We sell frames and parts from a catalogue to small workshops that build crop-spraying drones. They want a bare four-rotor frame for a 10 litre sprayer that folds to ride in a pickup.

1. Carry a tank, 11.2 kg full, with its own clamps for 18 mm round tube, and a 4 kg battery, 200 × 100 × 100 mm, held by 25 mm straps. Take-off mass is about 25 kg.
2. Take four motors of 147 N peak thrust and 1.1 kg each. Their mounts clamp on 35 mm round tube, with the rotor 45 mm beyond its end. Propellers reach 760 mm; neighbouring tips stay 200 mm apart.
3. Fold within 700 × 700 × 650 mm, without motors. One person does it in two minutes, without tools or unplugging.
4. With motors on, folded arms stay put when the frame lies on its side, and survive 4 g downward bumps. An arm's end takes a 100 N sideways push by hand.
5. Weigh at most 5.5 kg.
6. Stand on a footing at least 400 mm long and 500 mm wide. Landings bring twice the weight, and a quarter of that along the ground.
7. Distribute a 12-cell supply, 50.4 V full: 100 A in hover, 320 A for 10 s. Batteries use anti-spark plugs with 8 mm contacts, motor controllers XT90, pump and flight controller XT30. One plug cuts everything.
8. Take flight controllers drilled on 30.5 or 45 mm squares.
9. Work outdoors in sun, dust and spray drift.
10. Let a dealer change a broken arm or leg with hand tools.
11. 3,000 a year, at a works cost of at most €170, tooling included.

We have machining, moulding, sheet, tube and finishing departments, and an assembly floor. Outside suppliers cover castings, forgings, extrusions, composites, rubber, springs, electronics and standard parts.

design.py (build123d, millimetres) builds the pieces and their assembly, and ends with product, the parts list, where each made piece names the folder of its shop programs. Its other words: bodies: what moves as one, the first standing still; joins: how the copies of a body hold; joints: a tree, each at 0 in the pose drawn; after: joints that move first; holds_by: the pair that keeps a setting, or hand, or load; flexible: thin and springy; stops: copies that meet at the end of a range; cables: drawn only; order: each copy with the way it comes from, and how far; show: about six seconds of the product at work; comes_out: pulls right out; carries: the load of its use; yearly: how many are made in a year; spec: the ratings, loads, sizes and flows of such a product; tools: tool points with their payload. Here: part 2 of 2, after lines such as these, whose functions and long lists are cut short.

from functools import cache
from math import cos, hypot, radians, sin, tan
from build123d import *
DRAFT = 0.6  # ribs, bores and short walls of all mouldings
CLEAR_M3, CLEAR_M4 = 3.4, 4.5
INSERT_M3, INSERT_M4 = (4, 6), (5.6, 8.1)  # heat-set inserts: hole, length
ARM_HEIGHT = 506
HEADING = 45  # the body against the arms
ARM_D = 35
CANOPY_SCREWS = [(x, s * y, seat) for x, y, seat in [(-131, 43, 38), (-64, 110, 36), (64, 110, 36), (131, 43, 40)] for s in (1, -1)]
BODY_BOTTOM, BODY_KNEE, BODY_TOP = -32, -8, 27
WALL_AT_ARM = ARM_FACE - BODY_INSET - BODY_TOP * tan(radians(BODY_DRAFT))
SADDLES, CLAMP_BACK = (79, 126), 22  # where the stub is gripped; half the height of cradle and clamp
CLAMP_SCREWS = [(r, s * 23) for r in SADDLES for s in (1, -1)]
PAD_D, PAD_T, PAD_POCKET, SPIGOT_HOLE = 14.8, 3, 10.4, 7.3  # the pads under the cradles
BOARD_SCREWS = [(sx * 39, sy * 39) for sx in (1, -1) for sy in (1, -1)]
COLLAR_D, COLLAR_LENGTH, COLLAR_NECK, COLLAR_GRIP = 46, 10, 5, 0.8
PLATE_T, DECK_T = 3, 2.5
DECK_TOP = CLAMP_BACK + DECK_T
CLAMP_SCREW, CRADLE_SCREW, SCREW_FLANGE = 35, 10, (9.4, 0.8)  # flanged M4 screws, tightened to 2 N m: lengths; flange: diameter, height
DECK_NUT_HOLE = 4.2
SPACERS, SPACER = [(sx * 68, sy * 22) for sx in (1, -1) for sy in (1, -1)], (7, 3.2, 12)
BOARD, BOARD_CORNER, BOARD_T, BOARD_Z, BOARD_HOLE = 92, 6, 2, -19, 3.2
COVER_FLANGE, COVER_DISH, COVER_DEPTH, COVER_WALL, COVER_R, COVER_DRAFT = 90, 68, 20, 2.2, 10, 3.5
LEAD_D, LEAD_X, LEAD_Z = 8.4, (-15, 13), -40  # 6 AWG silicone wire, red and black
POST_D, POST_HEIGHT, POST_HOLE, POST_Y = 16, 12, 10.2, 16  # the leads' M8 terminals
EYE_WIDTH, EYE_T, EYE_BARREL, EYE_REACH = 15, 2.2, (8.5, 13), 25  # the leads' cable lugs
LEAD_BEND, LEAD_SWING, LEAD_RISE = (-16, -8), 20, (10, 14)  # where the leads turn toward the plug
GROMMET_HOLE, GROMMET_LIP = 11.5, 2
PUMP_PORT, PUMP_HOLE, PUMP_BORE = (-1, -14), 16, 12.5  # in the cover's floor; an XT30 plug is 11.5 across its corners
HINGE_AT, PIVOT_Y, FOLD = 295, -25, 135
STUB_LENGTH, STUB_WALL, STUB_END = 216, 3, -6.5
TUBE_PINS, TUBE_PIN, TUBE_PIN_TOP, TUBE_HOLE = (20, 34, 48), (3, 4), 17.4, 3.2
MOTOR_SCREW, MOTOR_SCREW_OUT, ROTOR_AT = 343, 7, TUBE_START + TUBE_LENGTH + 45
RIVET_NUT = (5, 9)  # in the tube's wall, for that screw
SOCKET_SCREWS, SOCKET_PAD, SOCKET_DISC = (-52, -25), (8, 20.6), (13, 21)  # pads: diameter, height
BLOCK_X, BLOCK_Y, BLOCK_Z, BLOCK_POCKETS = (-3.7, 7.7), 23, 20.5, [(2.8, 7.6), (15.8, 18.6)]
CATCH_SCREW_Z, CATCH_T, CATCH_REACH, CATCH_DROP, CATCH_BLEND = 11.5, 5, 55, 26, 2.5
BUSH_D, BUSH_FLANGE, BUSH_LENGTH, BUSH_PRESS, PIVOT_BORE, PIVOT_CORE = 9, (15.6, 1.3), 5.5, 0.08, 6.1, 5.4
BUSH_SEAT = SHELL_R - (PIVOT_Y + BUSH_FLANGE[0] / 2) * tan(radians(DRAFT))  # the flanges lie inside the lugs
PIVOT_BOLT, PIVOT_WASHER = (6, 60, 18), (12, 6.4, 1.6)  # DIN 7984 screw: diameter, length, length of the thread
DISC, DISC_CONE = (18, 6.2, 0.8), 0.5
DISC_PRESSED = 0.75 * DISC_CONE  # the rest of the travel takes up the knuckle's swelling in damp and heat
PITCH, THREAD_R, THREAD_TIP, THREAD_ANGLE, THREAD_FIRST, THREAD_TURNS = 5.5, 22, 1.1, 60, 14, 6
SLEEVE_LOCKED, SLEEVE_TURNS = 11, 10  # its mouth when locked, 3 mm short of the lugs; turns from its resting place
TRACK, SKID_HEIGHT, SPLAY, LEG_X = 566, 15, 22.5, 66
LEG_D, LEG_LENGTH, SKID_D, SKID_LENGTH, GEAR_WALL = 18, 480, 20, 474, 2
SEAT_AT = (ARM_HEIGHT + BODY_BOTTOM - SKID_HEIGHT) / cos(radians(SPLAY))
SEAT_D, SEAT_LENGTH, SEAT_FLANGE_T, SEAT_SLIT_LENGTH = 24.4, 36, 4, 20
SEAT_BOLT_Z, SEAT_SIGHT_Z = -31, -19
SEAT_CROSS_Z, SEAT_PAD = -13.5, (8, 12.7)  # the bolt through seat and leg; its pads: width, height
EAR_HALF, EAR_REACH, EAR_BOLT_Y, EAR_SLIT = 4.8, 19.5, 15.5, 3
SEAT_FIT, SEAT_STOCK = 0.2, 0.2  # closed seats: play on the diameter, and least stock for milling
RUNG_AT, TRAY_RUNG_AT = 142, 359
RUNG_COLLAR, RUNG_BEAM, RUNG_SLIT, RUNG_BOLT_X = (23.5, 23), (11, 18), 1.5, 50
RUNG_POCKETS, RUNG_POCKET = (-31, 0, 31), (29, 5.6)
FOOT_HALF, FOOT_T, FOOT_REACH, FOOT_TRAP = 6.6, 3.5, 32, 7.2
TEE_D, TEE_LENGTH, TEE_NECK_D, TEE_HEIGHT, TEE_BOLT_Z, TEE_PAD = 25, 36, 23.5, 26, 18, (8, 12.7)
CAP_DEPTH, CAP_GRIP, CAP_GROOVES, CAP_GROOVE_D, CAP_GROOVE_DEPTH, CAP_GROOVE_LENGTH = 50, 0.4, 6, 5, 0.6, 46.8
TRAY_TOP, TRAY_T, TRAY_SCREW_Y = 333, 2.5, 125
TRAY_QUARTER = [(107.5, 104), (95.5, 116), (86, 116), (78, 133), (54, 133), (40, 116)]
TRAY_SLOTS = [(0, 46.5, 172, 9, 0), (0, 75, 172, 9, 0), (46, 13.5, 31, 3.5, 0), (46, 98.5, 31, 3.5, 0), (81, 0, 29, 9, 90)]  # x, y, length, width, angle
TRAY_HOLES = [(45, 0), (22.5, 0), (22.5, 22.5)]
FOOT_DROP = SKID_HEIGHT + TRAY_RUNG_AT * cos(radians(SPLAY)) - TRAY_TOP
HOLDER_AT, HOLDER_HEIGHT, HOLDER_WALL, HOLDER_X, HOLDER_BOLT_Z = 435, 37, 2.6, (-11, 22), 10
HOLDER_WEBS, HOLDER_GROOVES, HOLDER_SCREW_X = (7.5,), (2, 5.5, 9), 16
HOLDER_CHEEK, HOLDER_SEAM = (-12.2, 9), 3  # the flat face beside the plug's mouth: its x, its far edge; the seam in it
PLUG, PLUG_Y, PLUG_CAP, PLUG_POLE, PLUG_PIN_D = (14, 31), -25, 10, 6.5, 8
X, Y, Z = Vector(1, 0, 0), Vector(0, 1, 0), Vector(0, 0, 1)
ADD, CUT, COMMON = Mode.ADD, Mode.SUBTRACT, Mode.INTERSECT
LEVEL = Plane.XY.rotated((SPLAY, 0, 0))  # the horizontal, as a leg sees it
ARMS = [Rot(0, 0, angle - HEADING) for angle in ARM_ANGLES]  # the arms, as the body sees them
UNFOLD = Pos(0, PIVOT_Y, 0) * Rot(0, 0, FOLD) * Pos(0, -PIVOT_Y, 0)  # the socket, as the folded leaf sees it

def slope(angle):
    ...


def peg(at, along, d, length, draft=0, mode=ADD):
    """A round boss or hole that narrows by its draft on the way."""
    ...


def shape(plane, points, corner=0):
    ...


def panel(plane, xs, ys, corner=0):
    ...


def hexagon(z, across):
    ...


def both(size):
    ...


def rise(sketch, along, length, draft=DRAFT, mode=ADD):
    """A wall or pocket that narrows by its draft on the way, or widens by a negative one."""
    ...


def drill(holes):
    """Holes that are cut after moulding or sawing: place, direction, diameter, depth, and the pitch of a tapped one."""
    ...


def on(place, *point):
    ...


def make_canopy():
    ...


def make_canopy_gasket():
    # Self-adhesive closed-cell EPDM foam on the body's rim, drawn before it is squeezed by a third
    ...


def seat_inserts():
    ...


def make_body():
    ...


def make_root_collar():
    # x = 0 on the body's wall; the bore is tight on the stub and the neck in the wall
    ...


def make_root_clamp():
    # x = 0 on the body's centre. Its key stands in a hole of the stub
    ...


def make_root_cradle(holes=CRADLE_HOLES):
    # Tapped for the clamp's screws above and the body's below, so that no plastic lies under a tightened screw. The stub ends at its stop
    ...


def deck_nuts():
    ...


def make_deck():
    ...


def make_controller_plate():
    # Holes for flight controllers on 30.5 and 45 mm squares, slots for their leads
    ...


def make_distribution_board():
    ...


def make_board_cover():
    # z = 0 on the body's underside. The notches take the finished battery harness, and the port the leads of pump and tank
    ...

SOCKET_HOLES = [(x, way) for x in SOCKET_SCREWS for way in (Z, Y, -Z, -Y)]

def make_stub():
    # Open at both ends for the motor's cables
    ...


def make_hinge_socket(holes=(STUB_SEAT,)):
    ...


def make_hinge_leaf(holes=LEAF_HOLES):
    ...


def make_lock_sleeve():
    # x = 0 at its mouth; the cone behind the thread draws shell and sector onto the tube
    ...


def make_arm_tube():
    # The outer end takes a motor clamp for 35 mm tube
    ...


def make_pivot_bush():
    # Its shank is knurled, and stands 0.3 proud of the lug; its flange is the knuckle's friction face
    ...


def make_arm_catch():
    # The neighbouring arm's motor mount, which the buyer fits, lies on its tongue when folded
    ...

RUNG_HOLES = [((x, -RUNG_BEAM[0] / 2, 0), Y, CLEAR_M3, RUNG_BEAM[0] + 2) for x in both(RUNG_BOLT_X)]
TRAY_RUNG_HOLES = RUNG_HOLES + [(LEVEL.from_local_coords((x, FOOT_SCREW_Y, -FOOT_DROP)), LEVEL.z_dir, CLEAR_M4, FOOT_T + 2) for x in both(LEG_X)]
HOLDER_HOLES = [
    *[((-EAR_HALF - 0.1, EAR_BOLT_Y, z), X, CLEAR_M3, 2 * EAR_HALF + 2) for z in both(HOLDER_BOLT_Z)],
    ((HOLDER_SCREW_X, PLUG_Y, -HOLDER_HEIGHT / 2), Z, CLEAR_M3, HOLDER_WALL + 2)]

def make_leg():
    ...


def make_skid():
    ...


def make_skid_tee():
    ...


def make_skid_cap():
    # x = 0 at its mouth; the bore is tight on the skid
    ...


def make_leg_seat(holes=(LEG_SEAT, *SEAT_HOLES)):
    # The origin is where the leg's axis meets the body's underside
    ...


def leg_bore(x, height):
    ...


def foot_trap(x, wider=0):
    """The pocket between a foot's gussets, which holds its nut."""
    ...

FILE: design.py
def rung(holes, feet):
    (d, height), (width, depth) = RUNG_COLLAR, RUNG_BEAM
    with BuildPart() as foot:
        for way in (Z, -Z):
            rise(panel(Plane.XY, both(FOOT_HALF), (LEG_D / 2 + 0.3, FOOT_REACH)), way, height / 2 + 1)
        split(bisect_by=LEVEL.offset(-FOOT_DROP))
        split(bisect_by=Plane((0, FOOT_REACH, 3), z_dir=(0, 1, 3.2)), keep=Keep.BOTTOM)
        add(foot_trap(0), mode=CUT)
    with BuildPart() as part:
        for way in (Z, -Z):
            rise(panel(Plane.XY, both(LEG_X), both(width / 2)), way, depth / 2)
            for x in both(LEG_X):
                peg((x, 0, 0), way, d, height / 2, DRAFT)
        if feet:
            with Locations(*[(x, 0, 0) for x in both(LEG_X)]):
                add(foot.part)
        for way in (Z, -Z):
            for x in RUNG_POCKETS:
                rise(panel(Plane.XY, (x - RUNG_POCKET[0] / 2, x + RUNG_POCKET[0] / 2), both(RUNG_POCKET[1] / 2), 1), way, height, -DRAFT, CUT)
            for s in (1, -1):
                rise(panel(Plane.XY, (s * RUNG_POCKETS[-1], s * LEG_X), both(RUNG_SLIT / 2)), way, height, -DRAFT, CUT)
        for s in (1, -1):
            leg_bore(s * LEG_X, height)
        drill(holes)
    return part.part


def make_rung(holes=RUNG_HOLES):
    return rung(holes, feet=False)


def make_tray_rung(holes=TRAY_RUNG_HOLES):
    return rung(holes, feet=True)


def mirrored(places):
    return sorted({(sx * x, sy * y) for x, y in places for sx in (1, -1) for sy in (1, -1)})


def make_tray():
    # The short slots take 25 mm battery straps
    half = TRAY_QUARTER + [(-x, y) for x, y in reversed(TRAY_QUARTER)]
    with BuildPart() as part:
        with BuildSketch() as sketch:
            Polygon(*half, *[(-x, -y) for x, y in half], align=None)
            fillet(sketch.vertices(), 3)
            for x, y, length, width, angle in TRAY_SLOTS:
                with Locations(*mirrored([(x, y)])):
                    SlotOverall(length, width, rotation=angle, mode=CUT)
            with Locations(*mirrored(TRAY_HOLES)):
                Circle(CLEAR_M3 / 2, mode=CUT)
            with Locations(*mirrored([(LEG_X, TRAY_SCREW_Y)])):
                Circle(CLEAR_M4 / 2 + 0.25, mode=CUT)
        extrude(amount=TRAY_T)
    return part.part


def plug_section(x, wider=0):
    return panel(Plane.YZ.offset(x), (PLUG_Y - PLUG[0] / 2 - wider, PLUG_Y + PLUG[0] / 2 + wider), both(PLUG[1] / 2 + wider), 2.5 + wider)


def plug_pocket():
    with BuildPart() as part:
        rise(plug_section(HOLDER_X[0] - 0.5, SEAT_FIT / 2), X, HOLDER_X[1] - HOLDER_X[0] + 1, -DRAFT)
    return part.part


def make_plug_holder(holes=HOLDER_HOLES):
    half, outer = HOLDER_HEIGHT / 2, PLUG[0] / 2 + HOLDER_WALL + 0.3
    with BuildPart() as part:
        for way in (Z, -Z):
            peg((0, 0, 0), way, RUNG_COLLAR[0], half, DRAFT)
            rise(panel(Plane.XY, both(EAR_HALF + HOLDER_BOLT_Z * slope(DRAFT)), (0, EAR_REACH)), way, half)
            rise(panel(Plane.XY, HOLDER_X, (PLUG_Y - outer, PLUG_Y + outer)), way, half)
            for x in HOLDER_WEBS:
                rise(panel(Plane.XY, (x - HOLDER_WALL / 2, x + HOLDER_WALL / 2), (PLUG_Y + outer - 1, -4)), way, half)
            rise(panel(Plane.XY, (HOLDER_CHEEK[0], HOLDER_CHEEK[0] + HOLDER_WALL), (PLUG_Y + outer - 1.5, HOLDER_CHEEK[1])), way, half)
        for way in (Z, -Z):
            rise(panel(Plane.XY, both(EAR_SLIT / 2), (0, EAR_REACH + 1)), way, half, -DRAFT, CUT)
            for x in HOLDER_GROOVES:
                peg((x, PLUG_Y - outer - 0.2, 0), way, 1.6, half, -DRAFT, CUT)
            peg((HOLDER_CHEEK[0] - 0.2, HOLDER_SEAM, 0), way, 1.2, half, -DRAFT, CUT)
        leg_bore(0, HOLDER_HEIGHT)
        add(plug_pocket(), mode=CUT)
        drill(holes)
    return part.part


# Bought pieces

def make_battery_plug():
    # It has an M3 fixing insert in its side
    front = HOLDER_X[0] - 1
    with BuildPart() as part:
        rise(plug_section(front), X, HOLDER_X[1] - front, 0)
        rise(plug_section(HOLDER_X[1], 1.2), X, PLUG_CAP, 0)
        rise(plug_section(front, -1.3), X, 14, 0, CUT)
        for z in both(PLUG_POLE):
            peg((front, PLUG_Y, z), X, PLUG_PIN_D, 50, mode=CUT)
        peg((HOLDER_SCREW_X, PLUG_Y, -PLUG[1] / 2), Z, 3, 3.6, mode=CUT)
    return part.part


def make_plug_contact():
    with BuildPart() as part:
        peg((HOLDER_X[0] + 2, PLUG_Y, 0), X, PLUG_PIN_D, HOLDER_X[1] - HOLDER_X[0] + PLUG_CAP - 3)
        chamfer(part.edges().filter_by(GeomType.CIRCLE).sort_by(Axis.X)[0], 1)
    return part.part


def ring(outer, bore, height, z=0):
    with BuildPart() as part:
        peg((0, 0, z), Z, outer, height)
        peg((0, 0, z), Z, bore, height, mode=CUT)
    return part.part


def make_grommet(hole, bore, skin=0):
    with BuildPart() as part:
        add(ring(hole, bore, COVER_WALL, -COVER_WALL / 2))
        for z in (COVER_WALL / 2, -COVER_WALL / 2 - GROMMET_LIP):
            add(ring(hole + 2 * GROMMET_LIP, bore, GROMMET_LIP, z))
        if skin:
            add(membrane(bore, skin, -skin / 2))
    return part.part


def membrane(d, thick, z):
    """A grommet's skin, slit crosswise: it parts for a plug and closes round the lead."""
    with BuildPart() as part:
        peg((0, 0, z), Z, d, thick)
        for angle in (0, 90):
            with Locations((0, 0, z)):
                Box(d - 0.6, 0.3, 2 * thick + 1, rotation=(0, 0, angle), mode=CUT)
    return part.part


def make_cap_screw(d, length):
    head, high, key = {3: (5.5, 3, 2.5), 6: (10, 4, 4)}[d]  # the M6 has a low head
    with BuildPart() as part:
        peg((0, 0, 0), Z, head, high)
        chamfer(part.edges().sort_by(Axis.Z)[-1], d / 12)
        peg((0, 0, 0), -Z, d, length)
        extrude(hexagon(high, key), -high * 0.55, mode=CUT)
    return part.part


def make_button_screw(d, length, flange=None):
    head, key = {3: (5.7, 2), 4: (7.6, 2.5), 8: (14, 5)}[d]
    high = 0.55 * d
    with BuildPart() as part:
        with BuildSketch(Plane.XZ):
            with BuildLine():
                Polyline((0.4 * d, high), (0, high), (0, -length), (d / 2, -length), (d / 2, 0), (head / 2, 0), (head / 2, 0.3))
                RadiusArc((0.4 * d, high), (head / 2, 0.3), d)
            make_face()
        revolve(axis=Axis.Z)
        if flange:
            peg((0, 0, 0), Z, *flange)
        extrude(hexagon(high, key), -high * 0.65, mode=CUT)
    return part.part


def make_tube_pin():
    with BuildPart() as part:
        peg((0, 0, 0), Z, *TUBE_PIN)
        chamfer(part.edges().filter_by(GeomType.CIRCLE), 0.3)
    return part.part


def make_lock_nut(d):
    across, flats, high = {3: (5.5, 2.4, 4), 4: (7, 3.2, 5), 6: (10, 5.2, 7)}[d]
    with BuildPart() as part:
        extrude(hexagon(0, across), flats)
        peg((0, 0, flats), Z, across * 0.94, high - flats, 15)
        peg((0, 0, 0), Z, d, high, mode=CUT)
    return part.part


def make_stub_grommet():
    # z = 0 on the stub's inner end, where the motor's cables leave it
    bore = ARM_D - 2 * STUB_WALL
    with BuildPart() as part:
        add([ring(bore + 2, bore - 4, 2), ring(bore + COLLAR_GRIP, bore - 4, 6, -6), membrane(bore - 4, 1, 0)])
    return part.part


def make_deck_nut():
    with BuildPart() as part:
        add([ring(6.3, 3, 1.5), ring(DECK_NUT_HOLE, 3, 0.9, -0.9)])
    return part.part


def make_disc_spring():
    # Drawn as pressed; it opens toward +z from its inner edge on z = 0
    (outer, bore, thick), cone = DISC, DISC_CONE - DISC_PRESSED
    with BuildPart() as part:
        revolve(shape(Plane.XZ, [(bore / 2, 0), (outer / 2, cone), (outer / 2, cone + thick), (bore / 2, thick)]), Axis.Z)
    return part.part


def make_terminal_post():
    # z = 0 on the board's underside
    with BuildPart() as part:
        add([ring(POST_D, 8, POST_HEIGHT, -POST_HEIGHT), ring(POST_HOLE - 0.2, 6.8, BOARD_T)])
    return part.part


def make_cable_lug():
    # z = 0 on the post; the barrel is crimped on the lead
    d, length = EYE_BARREL
    with BuildPart() as part:
        peg((0, 0, 0), -Z, EYE_WIDTH, EYE_T)
        extrude(panel(Plane.XY, both(EYE_WIDTH / 2), (0, length - EYE_REACH - 1)), -EYE_T)
        Hole(8.4 / 2)
        peg((0, -EYE_REACH, -d / 2), Y, d, length)
    return part.part


# Places

def facing(at, way):
    """The place of a fastener whose head or top looks that way."""
    return Location(Plane(at, z_dir=way))


HULL = Pos(0, 0, ARM_HEIGHT) * Rot(0, 0, HEADING)
ROOTS = [HULL * arm for arm in ARMS]
HINGES = [root * Pos(HINGE_AT, 0, 0) for root in ROOTS]
FOLDED = [hinge * UNFOLD.inverse() for hinge in HINGES]
SIDES = [Rot(0, 0, HEADING + turn) * Pos(0, -TRACK / 2, SKID_HEIGHT) * Rot(-SPLAY, 0, 0) for turn in (0, 180)]
LEGS = [side * Pos(x, 0, 0) for side in SIDES for x in both(LEG_X)]
SEATS = [leg * Pos(0, 0, SEAT_AT) for leg in LEGS]
RUNGS = [side * Pos(0, 0, RUNG_AT) for side in SIDES]
TRAY_RUNGS = [side * Pos(0, 0, TRAY_RUNG_AT) for side in SIDES]
HOLDER = LEGS[0] * Pos(0, 0, HOLDER_AT)
TRAY = Rot(0, 0, HEADING) * Pos(0, 0, TRAY_TOP - TRAY_T)

if __name__ == "__main__":
    collar, clamp, cradle, stub = make_root_collar(), make_root_clamp(), make_root_cradle(), make_stub()
    socket, leaf, tube, sleeve, bush, catch = make_hinge_socket(), make_hinge_leaf(), make_arm_tube(), make_lock_sleeve(), make_pivot_bush(), make_arm_catch()
    leg, skid, tee, cap, seat = make_leg(), make_skid(), make_skid_tee(), make_skid_cap(), make_leg_seat()
    low_rung, tray_rung, contact, grommet = make_rung(), make_tray_rung(), make_plug_contact(), make_grommet(GROMMET_HOLE, LEAD_D)
    insert_3, insert_4 = ring(INSERT_M3[0], 3, INSERT_M3[1], -INSERT_M3[1]), ring(INSERT_M4[0], 4, INSERT_M4[1], -INSERT_M4[1])
    deck_nut, spacer, post, eye, wave = make_deck_nut(), ring(*SPACER), make_terminal_post(), make_cable_lug(), ring(16, 8.4, 0.5)
    pivot, disc, washer, pin = make_cap_screw(*PIVOT_BOLT[:2]), make_disc_spring(), ring(*PIVOT_WASHER), make_tube_pin()
    stub_grommet, rivet_nut = make_stub_grommet(), ring(RIVET_NUT[0], 3, RIVET_NUT[1])
    nut_3, nut_4, nut_6 = make_lock_nut(3), make_lock_nut(4), make_lock_nut(6)
    m3x6, m3x8, m3x10, m3x16, m3x30 = (make_button_screw(3, length) for length in (6, 8, 10, 16, 30))
    m4x12, m8x12, m3x20 = make_button_screw(4, 12), make_button_screw(8, 12), make_cap_screw(3, 20)
    clamp_screw, cradle_screw = (make_button_screw(4, length, SCREW_FLANGE) for length in (CLAMP_SCREW, CRADLE_SCREW))
    plate_z, bush_z, catch_x = DECK_TOP + SPACER[2], BUSH_SEAT + BUSH_LENGTH, sum(BLOCK_X) / 2
    nut_z, eye_z = -bush_z - 4 * DISC[2] - 2 * (DISC_CONE - DISC_PRESSED), BOARD_Z - POST_HEIGHT - EYE_T
    discs = [(z + way.Z * k * DISC[2], way) for z, way, nest in ((-bush_z, -Z, (0, 1)), (nut_z, Z, (1, 0))) for k in nest]
    grommet_y = COVER_WALL / 2 - COVER_DISH / 2 + (BODY_BOTTOM - LEAD_Z) * slope(COVER_DRAFT)
    ear_bolts = [(place, SEAT_BOLT_Z) for place in SEATS] + [(HOLDER, z) for z in both(HOLDER_BOLT_Z)]
    tray_screws = [(x, y) for y in both(TRAY_SCREW_Y) for x in both(LEG_X)]
    assembly = Compound(children=[
        HULL * make_body(),  # Body-1
        HULL * make_canopy(),  # Canopy-1
        HULL * Pos(0, 0, BODY_TOP) * make_canopy_gasket(),  # Canopy gasket-1
        HULL * Pos(0, 0, CLAMP_BACK) * make_deck(),  # Deck-1
        HULL * Pos(0, 0, plate_z) * make_controller_plate(),  # Controller plate-1
        HULL * Pos(0, 0, BOARD_Z) * make_distribution_board(),  # Distribution board-1
        HULL * Pos(0, 0, BODY_BOTTOM) * make_board_cover(),  # Board cover-1
        *[HULL * facing((x, grommet_y, LEAD_Z), (0, 1, slope(COVER_DRAFT))) * grommet for x in LEAD_X],  # Lead grommet
        HULL * Pos(*PUMP_PORT, BODY_BOTTOM - COVER_DEPTH + COVER_WALL / 2) * make_grommet(PUMP_HOLE, PUMP_BORE, 0.8),  # Pump grommet-1
        *[HULL * Pos(x, POST_Y, BOARD_Z) * post for x in LEAD_X],  # Terminal post
        *[HULL * Pos(x, POST_Y, BOARD_Z - POST_HEIGHT) * eye for x in LEAD_X],  # Cable lug
        *[HULL * facing((x, POST_Y, eye_z), -Z) * wave for x in LEAD_X],  # Terminal washer
        *[HULL * facing((x, POST_Y, eye_z - 0.5), -Z) * m8x12 for x in LEAD_X],  # Terminal screw
        *[root * Pos(WALL_AT_ARM, 0, 0) * collar for root in ROOTS],  # Root collar
        *[root * clamp for root in ROOTS],  # Root clamp
        *[root * cradle for root in ROOTS],  # Root cradle
        *[hinge * stub for hinge in HINGES],  # Stub
        *[hinge * facing((STUB_END - STUB_LENGTH, 0, 0), -X) * stub_grommet for hinge in HINGES],  # Stub grommet
        *[hinge * socket for hinge in HINGES],  # Hinge socket
        *[hinge * catch for hinge in HINGES],  # Arm catch
        *[hinge * facing((0, PIVOT_Y, s * BUSH_SEAT), -s * Z) * bush for hinge in HINGES for s in (1, -1)],  # Pivot bush
        *[arm * leaf for arm in FOLDED],  # Hinge leaf
        *[arm * tube for arm in FOLDED],  # Arm tube
        *[arm * Pos(SLEEVE_LOCKED + SLEEVE_TURNS * PITCH, 0, 0) * sleeve for arm in FOLDED],  # Lock sleeve
        *[place * seat for place in SEATS],  # Leg seat
        *[place * leg for place in LEGS],  # Leg
        *[place * tee for place in LEGS],  # Skid tee
        *[side * skid for side in SIDES],  # Skid
        *[side * Rot(0, 0, turn) * Pos(SKID_LENGTH / 2 - CAP_DEPTH, 0, 0) * cap for side in SIDES for turn in (180, 0)],  # Skid cap
        *[place * low_rung for place in RUNGS],  # Rung
        *[place * tray_rung for place in TRAY_RUNGS],  # Tray rung
        TRAY * make_tray(),  # Tray-1
        HOLDER * make_plug_holder(),  # Plug holder-1
        HOLDER * make_battery_plug(),  # Battery plug-1
        *[HOLDER * Pos(0, 0, -z) * contact for z in both(PLUG_POLE)],  # Plug contact
        HOLDER * facing((HOLDER_SCREW_X, PLUG_Y, -HOLDER_HEIGHT / 2), -Z) * m3x6,  # Plug screw-1
        *[HULL * facing((x, y, BODY_BOTTOM), -Z) * insert_4 for x, y in seat_inserts()],  # Seat insert
        *[HULL * Pos(x, y, BOARD_Z) * insert_3 for x, y in BOARD_SCREWS],  # Board insert
        *[HULL * facing((x, y, BODY_BOTTOM), -Z) * insert_3 for x, y in BOARD_SCREWS],  # Cover insert
        *[hinge * facing((catch_x, BLOCK_Y, z), Y) * insert_3 for hinge in HINGES for z in both(CATCH_SCREW_Z)],  # Catch insert
        *[HULL * facing((x, y, CLAMP_BACK), -Z) * deck_nut for x, y in deck_nuts()],  # Deck nut
        *[HULL * Pos(x, y, DECK_TOP) * spacer for x, y in SPACERS],  # Plate spacer
        *[HULL * Pos(x, y, plate_z + PLATE_T) * m3x20 for x, y in SPACERS],  # Plate screw
        *[HULL * Pos(*place) * m3x20 for place in CANOPY_SCREWS],  # Canopy screw
        *[root * Pos(r, t, DECK_TOP) * clamp_screw for root in ROOTS for r, t in CLAMP_SCREWS],  # Clamp screw
        *[root * facing((r, t, -CLAMP_BACK - PAD_T), -Z) * cradle_screw for root in ROOTS for r, t in CLAMP_SCREWS],  # Cradle screw
        *[HULL * Pos(x, y, BOARD_Z + BOARD_T) * m3x8 for x, y in BOARD_SCREWS],  # Board screw
        *[HULL * facing((x, y, BODY_BOTTOM - COVER_WALL), -Z) * m3x8 for x, y in BOARD_SCREWS],  # Cover screw
        *[hinge * facing(X * x + way * SOCKET_PAD[1], way) * m3x6 for hinge in HINGES for x, way in SOCKET_HOLES],  # Socket screw
        *[hinge * facing((catch_x, BLOCK_Y + CATCH_T, z), Y) * m3x10 for hinge in HINGES for z in both(CATCH_SCREW_Z)],  # Catch screw
        *[hinge * Pos(0, PIVOT_Y, bush_z + PIVOT_WASHER[2]) * pivot for hinge in HINGES],  # Pivot bolt
        *[hinge * Pos(0, PIVOT_Y, bush_z) * washer for hinge in HINGES],  # Pivot washer
        *[hinge * facing((0, PIVOT_Y, nut_z), -Z) * nut_6 for hinge in HINGES],  # Pivot nut
        *[hinge * facing((0, PIVOT_Y, z), way) * disc for hinge in HINGES for z, way in discs],  # Disc spring
        *[arm * facing((x, 0, s * TUBE_PIN_TOP), -s * Z) * pin for arm in FOLDED for x in TUBE_PINS for s in (1, -1)],  # Tube pin
        FOLDED[2] * facing((MOTOR_SCREW, 0, -ARM_D / 2 - MOTOR_SCREW_OUT), -Z) * m3x16,  # Motor mount screw-1
        *[arm * Pos(MOTOR_SCREW, 0, 0.2 - ARM_D / 2) * rivet_nut for arm in FOLDED],  # Rivet nut
        *[HULL * facing((x, y, BODY_BOTTOM - SEAT_FLANGE_T), -Z) * m4x12 for x, y in seat_inserts()],  # Seat screw
        *[place * facing((-SEAT_PAD[1], 0, SEAT_CROSS_Z), -X) * m3x30 for place in SEATS],  # Leg bolt
        *[place * facing((SEAT_PAD[1], 0, SEAT_CROSS_Z), X) * nut_3 for place in SEATS],  # Leg nut
        *[place * facing((-EAR_HALF, EAR_BOLT_Y, z), -X) * m3x16 for place, z in ear_bolts],  # Ear bolt
        *[place * facing((EAR_HALF, EAR_BOLT_Y, z), X) * nut_3 for place, z in ear_bolts],  # Ear nut
        *[place * facing((x, -RUNG_BEAM[0] / 2, 0), -Y) * m3x16 for place in RUNGS + TRAY_RUNGS for x in both(RUNG_BOLT_X)],  # Rung bolt
        *[place * facing((x, RUNG_BEAM[0] / 2, 0), Y) * nut_3 for place in RUNGS + TRAY_RUNGS for x in both(RUNG_BOLT_X)],  # Rung nut
        *[place * facing((0, -TEE_PAD[1], z), -Y) * m3x30 for place in LEGS for z in (0, TEE_BOLT_Z)],  # Tee bolt
        *[place * facing((0, TEE_PAD[1], z), Y) * nut_3 for place in LEGS for z in (0, TEE_BOLT_Z)],  # Tee nut
        *[TRAY * facing((x, y, 0), -Z) * m4x12 for x, y in tray_screws],  # Tray screw
        *[TRAY * Pos(x, y, TRAY_T + FOOT_T) * Rot(0, 0, 90) * nut_4 for x, y in tray_screws],  # Tray nut
    ])


def copies(name, count, first=1):
    return [f"{name}-{k}" for k in range(first, first + count)]


def each(name, count, host, how, per=1):
    """Joins of each copy with its host: one piece, or the host's copy that so many of them share."""
    return [[copy, host if host[-1].isdigit() else f"{host}-{k // per + 1}", how] for k, copy in enumerate(copies(name, count))]


def put(names, way, travel):
    return {"put": [names] if isinstance(names, str) else names, "from": [round(v, 4) for v in way], "travel": travel}


def toward(place, way):
    return on(place, *way) - place.position


def arm_steps(k):
    hinge, folded, n = HINGES[k], FOLDED[k], k + 1
    out, side, along = toward(hinge, X), toward(hinge, Y), toward(folded, X)
    screws = copies("Socket screw", 8, 8 * k + 1)
    pins = copies("Tube pin", 6, 6 * k + 1)
    return {"group": f"arm {n}", "steps": [
        {"put": [f"Hinge socket-{n}"]},
        *[{"put": [copy], "path": [list(way * 2 * BUSH_LENGTH), list(side * -30)]} for copy, way in zip(copies("Pivot bush", 2, 2 * k + 1), (-Z, Z))],
        put(copies("Catch insert", 2, 2 * k + 1), side, 15),
        put(f"Stub-{n}", -out, 70),
        *[put(screws[j::4], toward(hinge, way), 15) for j, (_, way) in enumerate(SOCKET_HOLES[:4])],
        put(f"Arm catch-{n}", side, 20), put(copies("Catch screw", 2, 2 * k + 1), side, 20),
        {"group": f"tube {n}", "steps": [
            {"put": [f"Hinge leaf-{n}"]}, put(f"Arm tube-{n}", along, 70),
            put(pins[::2], Z, 10), put(pins[1::2], -Z, 10),
            put(f"Lock sleeve-{n}", along, 310), put(f"Rivet nut-{n}", -Z, 15)]},
        put(f"@tube {n}", -side, 50),
        put(f"Pivot washer-{n}", Z, 15), put(f"Pivot bolt-{n}", Z, 70),
        *[put(copy, -Z, 20) for copy in copies("Disc spring", 4, 4 * k + 1)], put(f"Pivot nut-{n}", -Z, 15)]}


def gear_steps(k):
    side, n = SIDES[k], k + 1
    ahead, inward, up = toward(side, -X), toward(side, Y), toward(side, Z)
    holder = [put("Plug holder-1", up, 90), put(copies("Ear bolt", 2, 5), ahead, 25), put(copies("Ear nut", 2, 5), -ahead, 15)]
    return {"group": f"gear {n}", "steps": [
        {"put": [f"Skid-{n}"]},
        put(f"Skid tee-{2 * n - 1}", ahead, 200), put(f"Skid tee-{2 * n}", -ahead, 200),
        put(f"Skid cap-{2 * n - 1}", ahead, 60), put(f"Skid cap-{2 * n}", -ahead, 60),
        put(copies("Leg", 2, 2 * k + 1), up, 30),
        put(copies("Tee bolt", 4, 4 * k + 1), -inward, 40), put(copies("Tee nut", 4, 4 * k + 1), inward, 15),
        put(f"Rung-{n}", up, 370), put(f"Tray rung-{n}", up, 160),
        put(copies("Rung bolt", 2, 2 * k + 1) + copies("Rung bolt", 2, 2 * k + 5), -inward, 25),
        put(copies("Rung nut", 2, 2 * k + 1) + copies("Rung nut", 2, 2 * k + 5), inward, 15),
        *(holder if k == 0 else [])]}


def gear_fitting(k):
    side = SIDES[k]
    return [
        put(f"@gear {k + 1}", toward(side, -Z), 45),
        put(copies("Leg bolt", 2, 2 * k + 1), toward(side, -X), 35), put(copies("Leg nut", 2, 2 * k + 1), toward(side, X), 15),
        put(copies("Ear bolt", 2, 2 * k + 1), toward(side, -X), 25), put(copies("Ear nut", 2, 2 * k + 1), toward(side, X), 15)]


def lead(k, finish):
    """From its lug, through its grommet, down to the plug's contact."""
    x, pole = LEAD_X[k], (PLUG_POLE, -PLUG_POLE)[k]
    way = [(HULL, (x, POST_Y - EYE_REACH, BOARD_Z - POST_HEIGHT - EYE_BARREL[0] / 2), -Y), (HULL, (x, 2 - COVER_DISH / 2, LEAD_Z), -Y), (HULL, (x, -COVER_DISH / 2 - 8, LEAD_Z), -Y),
           (HOLDER, (LEG_X + LEAD_BEND[k], PLUG_Y + LEAD_SWING, pole + LEAD_RISE[k]), Vector(0, -1, -0.5)),
           (HOLDER, (HOLDER_X[1] + PLUG_CAP - 1, PLUG_Y, pole), -X)]
    return {"d": LEAD_D, "finish": finish, "through": [["frame", list(on(place, *at)), list(toward(place, direction).normalized())] for place, at, direction in way]}


def made(folder, material="PA6-GF30", finish="#38393b plastic"):
    return {"folder": folder, "material": material, "finish": finish}


def bought(name, finish="stainless steel"):
    return {"bought": name, "finish": finish}


def screw(name, d, pitch, length, threaded, grams):
    return {"bought": name, "material": "stainless steel 304", "finish": "stainless steel", "grams": grams,
            "threads": [{"male": True, "d": d, "pitch": pitch, "from": [0, 0, threaded - length], "to": [0, 0, -length]}]}


PATCH = " with locking patch"
DIE_CAST = ("aluminium A380", "aluminium")
ANODISED = ("aluminium 6061-T6", "#333436 anodised")
PLUG_NAME = "anti-spark battery plug with 8 mm contacts, 60 V, 150 A continuous, 350 A for 10 s"

product = {
    "name": "Folding quadcopter frame for a 10 litre agricultural spraying drone",
    "yearly": 3000,
    "pieces": {
        "Body": made("body"),
        "Canopy": made("canopy", "ASA", "white plastic"),
        "Canopy gasket": made("canopy_gasket", "foam", "black rubber"),
        "Deck": made("deck", "aluminium 5052-H32", ANODISED[1]),
        "Controller plate": made("controller_plate", "phenolic laminate", "black plastic"),
        "Distribution board": {"folder": "distribution_board", "material": "FR4"},
        "Board cover": made("board_cover"),
        "Root collar": made("root_collar", "rubber EPDM", "#2c2c2e rubber"),
        "Root clamp": made("root_clamp", *DIE_CAST),
        "Root cradle": made("root_cradle", *DIE_CAST),
        "Stub": made("stub", *ANODISED),
        "Hinge socket": made("hinge_socket"),
        "Arm catch": made("arm_catch"),
        "Pivot bush": made("pivot_bush", "brass C360", "brass"),
        "Hinge leaf": made("hinge_leaf"),
        "Lock sleeve": made("lock_sleeve"),
        "Leg seat": made("leg_seat"),
        "Leg": made("leg", *ANODISED),
        "Skid tee": made("skid_tee"),
        "Skid": made("skid", *ANODISED),
        "Skid cap": made("skid_cap", "rubber EPDM", "#2c2c2e rubber"),
        "Rung": made("rung"),
        "Tray rung": made("tray_rung"),
        "Tray": made("tray", "aluminium 5052-H32", ANODISED[1]),
        "Plug holder": made("plug_holder"),
        "Arm tube": {"bought": "roll-wrapped carbon fibre tube 35 x 32 x 350, drilled", "material": "carbon fibre", "finish": "#404143 plastic", "grams": 86},
        # Setting it raises a bulge inside the tube, which is left off
        "Rivet nut": {"bought": "flush blind rivet nut M3, 5 x 9", "material": "stainless steel 304", "finish": "black stainless steel", "grams": 0.7, "threads": [
            {"male": False, "d": 3, "pitch": 0.5, "from": [0, 0, 4], "to": [0, 0, RIVET_NUT[1]]}]},
        "Stub grommet": {"bought": "slit membrane grommet for a tube of 29 mm bore", "material": "rubber EPDM", "finish": "black rubber", "grams": 2.6},
        "Battery plug": {"bought": PLUG_NAME, "material": "PA6", "finish": "#e3d81c plastic", "grams": 14, "threads": [
            {"male": False, "d": 3, "pitch": 0.5, "from": [HOLDER_SCREW_X, PLUG_Y, -PLUG[1] / 2], "to": [HOLDER_SCREW_X, PLUG_Y, 3.6 - PLUG[1] / 2]}]},
        "Plug contact": {"bought": PLUG_NAME, "material": "brass", "finish": "gold", "grams": 13},
        "Lead grommet": {"bought": "rubber grommet 8.4 x 11.5 x 2.2", "material": "rubber EPDM", "finish": "black rubber", "grams": 0.8},
        "Pump grommet": {"bought": "slit membrane grommet 12.5 x 16 x 2.2", "material": "rubber EPDM", "finish": "black rubber", "grams": 1.2},
        "Plate spacer": {"bought": "nylon spacer 7 x 3.2 x 12", "material": "PA6", "finish": "black plastic", "grams": 0.4},
        "Terminal post": {"bought": "solder-in terminal post M8, 16 x 12, 350 A", "material": "copper", "finish": "tin", "grams": 17, "threads": [
            {"male": False, "d": 8, "pitch": 1.25, "from": [0, 0, -POST_HEIGHT], "to": [0, 0, 0]}]},
        "Cable lug": {"bought": "tubular cable lug 16 mm2, M8", "material": "copper", "finish": "tin", "grams": 9},
        "Terminal washer": bought("DIN137 M8"),
        "Terminal screw": bought("ISO7380 M8x12"),
        # Its knurl melts into the hole, and is drawn at the hole's size
        "Seat insert": {"bought": "heat-set insert M4 x 8.1, knurl 6.3, hole 5.6", "material": "brass", "finish": "brass", "grams": 1.1, "threads": [
            {"male": False, "d": 4, "pitch": 0.7, "from": [0, 0, 0], "to": [0, 0, -INSERT_M4[1]]}]},
        **{name: bought("INSERT M3x6", "brass") for name in ("Board insert", "Cover insert", "Catch insert")},
        "Deck nut": bought("CLINCH M3"),
        **{name: bought("ISO4762 M3x20" + PATCH) for name in ("Plate screw", "Canopy screw")},
        "Clamp screw": screw(f"flanged button screw ISO 7380-2 M4 x {CLAMP_SCREW}" + PATCH, 4, 0.7, CLAMP_SCREW, 20, 3.7),
        "Cradle screw": screw(f"flanged button screw ISO 7380-2 M4 x {CRADLE_SCREW}" + PATCH, 4, 0.7, CRADLE_SCREW, CRADLE_SCREW, 1.5),
        **{name: bought("ISO7380 M3x8" + PATCH) for name in ("Board screw", "Cover screw")},
        "Catch screw": bought("ISO7380 M3x10" + PATCH),
        **{name: bought("ISO7380 M3x6" + PATCH) for name in ("Socket screw", "Plug screw")},
        "Pivot bolt": screw("low head cap screw DIN 7984 M6 x 60", PIVOT_BOLT[0], 1, *PIVOT_BOLT[1:], 14.5),
        "Pivot washer": bought("ISO7089 M6", "brass"),
        "Pivot nut": bought("ISO7040 M6"),
        "Disc spring": {"bought": "disc spring EN 16983 18 x 6.2 x 0.8, free height 1.3", "material": "stainless spring steel 301",
                        "finish": "stainless steel", "grams": 1.4, "flexible": True},
        "Tube pin": bought("ISO2338 3x4", "black stainless steel"),  # shear pins, set flush in the epoxy; the locked shell covers them
        "Seat screw": bought("ISO7380 M4x12" + PATCH),
        "Tray screw": bought("ISO7380 M4x12"),

        **{name: bought("ISO7380 M3x16") for name in ("Ear bolt", "Rung bolt")},
        "Motor mount screw": bought("ISO7380 M3x16" + PATCH),  # only its patch holds it, until it is tightened on the buyer's motor mount
        **{name: bought("ISO7380 M3x30") for name in ("Tee bolt", "Leg bolt")},
        **{name: bought("ISO10511 M3") for name in ("Ear nut", "Rung nut", "Tee nut", "Leg nut")},
        "Tray nut": bought("ISO10511 M4"),
    },
    "bodies": {
        "frame": ["Body-1"],
        **{f"arm {n}": [f"Hinge leaf-{n}", f"Arm tube-{n}", *copies("Tube pin", 6, 6 * n - 5), f"Rivet nut-{n}", *copies("Motor mount screw", n == 3)] for n in range(1, 5)},
        **{f"sleeve {n}": [f"Lock sleeve-{n}"] for n in range(1, 5)},
    },
    "joins": [
        # The knurled inserts are melted in with a hot tip
        *each("Seat insert", 16, "Body-1", "press"), *each("Board insert", 4, "Body-1", "press"),
        *each("Cover insert", 4, "Body-1", "press"), *each("Catch insert", 8, "Hinge socket", "press", 2),
        *each("Deck nut", 12, "Deck-1", "press"), *each("Pivot bush", 8, "Hinge socket", "press", 2),
        *each("Root collar", 4, "Body-1", "press"), *each("Skid cap", 4, "Skid", "press", 2), *each("Stub grommet", 4, "Stub", "press"),
        *each("Rivet nut", 4, "Arm tube", "crimp"),
        *each("Arm tube", 4, "Hinge leaf", "glue"), *each("Tube pin", 24, "Hinge leaf", "glue", 6), ["Canopy gasket-1", "Body-1", "glue"],
        *each("Terminal post", 2, "Distribution board-1", "solder"),
        *each("Leg", 4, "Leg seat", "clamp"), *each("Leg", 4, "Rung", "clamp", 2), *each("Leg", 4, "Tray rung", "clamp", 2),
        ["Leg-1", "Plug holder-1", "clamp"],
    ],
    "joints": [
        *[{"name": f"fold {n}", "type": "hinge", "on": "frame", "moves": f"arm {n}", "at": list(on(hinge, 0, PIVOT_Y, 0)), "axis": [0, 0, 1],
           "range": [0, FOLD], "holds_by": [f"Pivot bush-{2 * n}", f"Hinge leaf-{n}"]} for n, hinge in enumerate(HINGES, 1)],
        # A sleeve slides and turns freely along its tube; only its last 34 mm, over the straight joint, run on the thread
        *[{"name": f"lock {n}", "type": "screw", "on": f"arm {n}", "moves": f"sleeve {n}", "at": list(arm.position), "axis": list(toward(arm, -X)),
           "pitch": PITCH, "range": [0, 360 * SLEEVE_TURNS], "after": {f"fold {n}": FOLD}, "comes_out": True} for n, arm in enumerate(FOLDED, 1)],
    ],
    "stops": [
        *[{"joint": f"fold {n}", "at": at, "between": [f"{piece}-{n}", f"Hinge socket-{n}"]} for n in range(1, 5) for at, piece in ((0, "Hinge leaf"), (FOLD, "Arm tube"))],
        *[{"joint": f"lock {n}", "at": 360 * SLEEVE_TURNS, "between": [f"Lock sleeve-{n}", f"Hinge socket-{n}"]} for n in range(1, 5)],
    ],
    # One rail: the buyer's 12-cell battery, 44.4 V (50.4 V full): 100 A in hover, and 320 A for 10 s when four 80 A controllers give their peak.
    # It runs through the anti-spark plug (150 A, 350 A for 10 s) and two 6 AWG leads (13 W/m in hover, 29 K in such a burst) to the board's
    # 350 A posts. Each of the buyer's motor controllers has an XT90 outlet (45 A, 90 A peak), unfused as is usual on such aircraft, and its leads
    # run through the stub. Two fused XT30 outlets feed flight controller and pump, whose lead leaves through the cover's port; a third
    # socket gives the battery's voltage. The bare frame has no motor, sensor or stop button: the plug cuts the supply.
    # Plug, leads, grommets and lugs are made up and tested on the bench as one harness, which comes off again with the cover.
    "cables": [lead(0, "#d8232a rubber"), lead(1, "black rubber")],
    "order": [
        {"put": ["Body-1"]},
        put(copies("Board insert", 4), Z, 60), put(copies("Seat insert", 16) + copies("Cover insert", 4), -Z, 15),
        put(copies("Root cradle", 4), Z, 60), put(copies("Cradle screw", 16), -Z, 20),
        *[put(f"Root collar-{n}", toward(root, X), 15) for n, root in enumerate(ROOTS, 1)],
        *[step for k, root in enumerate(ROOTS) for step in (arm_steps(k), put(f"@arm {k + 1}", toward(root, X), 90))],
        *[put(f"Stub grommet-{n}", toward(root, -X), 10) for n, root in enumerate(ROOTS, 1)],
        put("Motor mount screw-1", -Z, 20),
        put(copies("Root clamp", 4), Z, 40),
        {"group": "deck", "steps": [{"put": ["Deck-1"]}, put(copies("Deck nut", 12), -Z, 10)]},
        put("@deck", Z, 20), put(copies("Clamp screw", 16), Z, 60),
        {"group": "board", "steps": [{"put": ["Distribution board-1"]}, put(copies("Terminal post", 2), -Z, 10)]},
        put("@board", Z, 60), put(copies("Board screw", 4), Z, 60),
        put(copies("Leg seat", 4), -Z, 20), put(copies("Seat screw", 16), -Z, 20),
        *[step for k in range(2) for step in (gear_steps(k), *gear_fitting(k))],
        put(["Battery plug-1", *copies("Plug contact", 2)], toward(HOLDER, X), 40), put("Plug screw-1", toward(HOLDER, -Z), 15),
        *[put(copies(name, 2), -Z, 20) for name in ("Cable lug", "Terminal washer", "Terminal screw")],
        {"group": "cover", "steps": [{"put": ["Board cover-1"]}, put("Pump grommet-1", -Z, 15), put(copies("Lead grommet", 2), toward(HULL * Rot(COVER_DRAFT, 0, 0), Z), 20)]},
        put("@cover", -Z, 20), put(copies("Cover screw", 4), -Z, 30),
        *[put(copies("Tray nut", 2, 2 * k + 1), toward(HULL, way), 25) for k, way in enumerate((Y, -Y))],
        put("Tray-1", -Z, 30), put(copies("Tray screw", 4), -Z, 20),
        put(copies("Plate spacer", 4), Z, 20), put("Controller plate-1", Z, 20), put(copies("Plate screw", 4), Z, 30),
        put("Canopy gasket-1", Z, 30), put("Canopy-1", Z, 60), put(copies("Canopy screw", 8), Z, 40),
    ],
    "show": [
        {"move": {f"fold {n}": FOLD for n in range(1, 5)}, "seconds": 2.5},
        {"move": {f"lock {n}": 360 * SLEEVE_TURNS for n in range(1, 5)}, "seconds": 3.5},
    ],
    # The battery, 4 kg, lies on the tray; the buyer's tank, 11.2 kg full, comes with clamps for 18 mm tube, which grip the legs between the rungs
    "tools": [{"on": "Tray-1", "at": [0, 0, TRAY_TOP], "payload_kg": 4},
              *[{"on": f"Leg-{n}", "at": list(on(place, 0, 0, (RUNG_AT + TRAY_RUNG_AT) / 2)), "payload_kg": 2.8} for n, place in enumerate(LEGS, 1)]],
    "carries": [{"on": ["Tray-1"], "newtons": 40}, {"on": copies("Leg", 4), "newtons": 110}],
    "spec": {"grams": 5000, "volts": 50.4, "use": "vehicle, outdoor", "loads": [
        *[{"on": f"Hinge socket-{n}", "newtons": 147, "way": [0, 0, 1], "at": list(on(hinge, ROTOR_AT, 0, 0))} for n, hinge in enumerate(HINGES, 1)],
        {"joint": "fold 1", "newtons": 100}]},
}
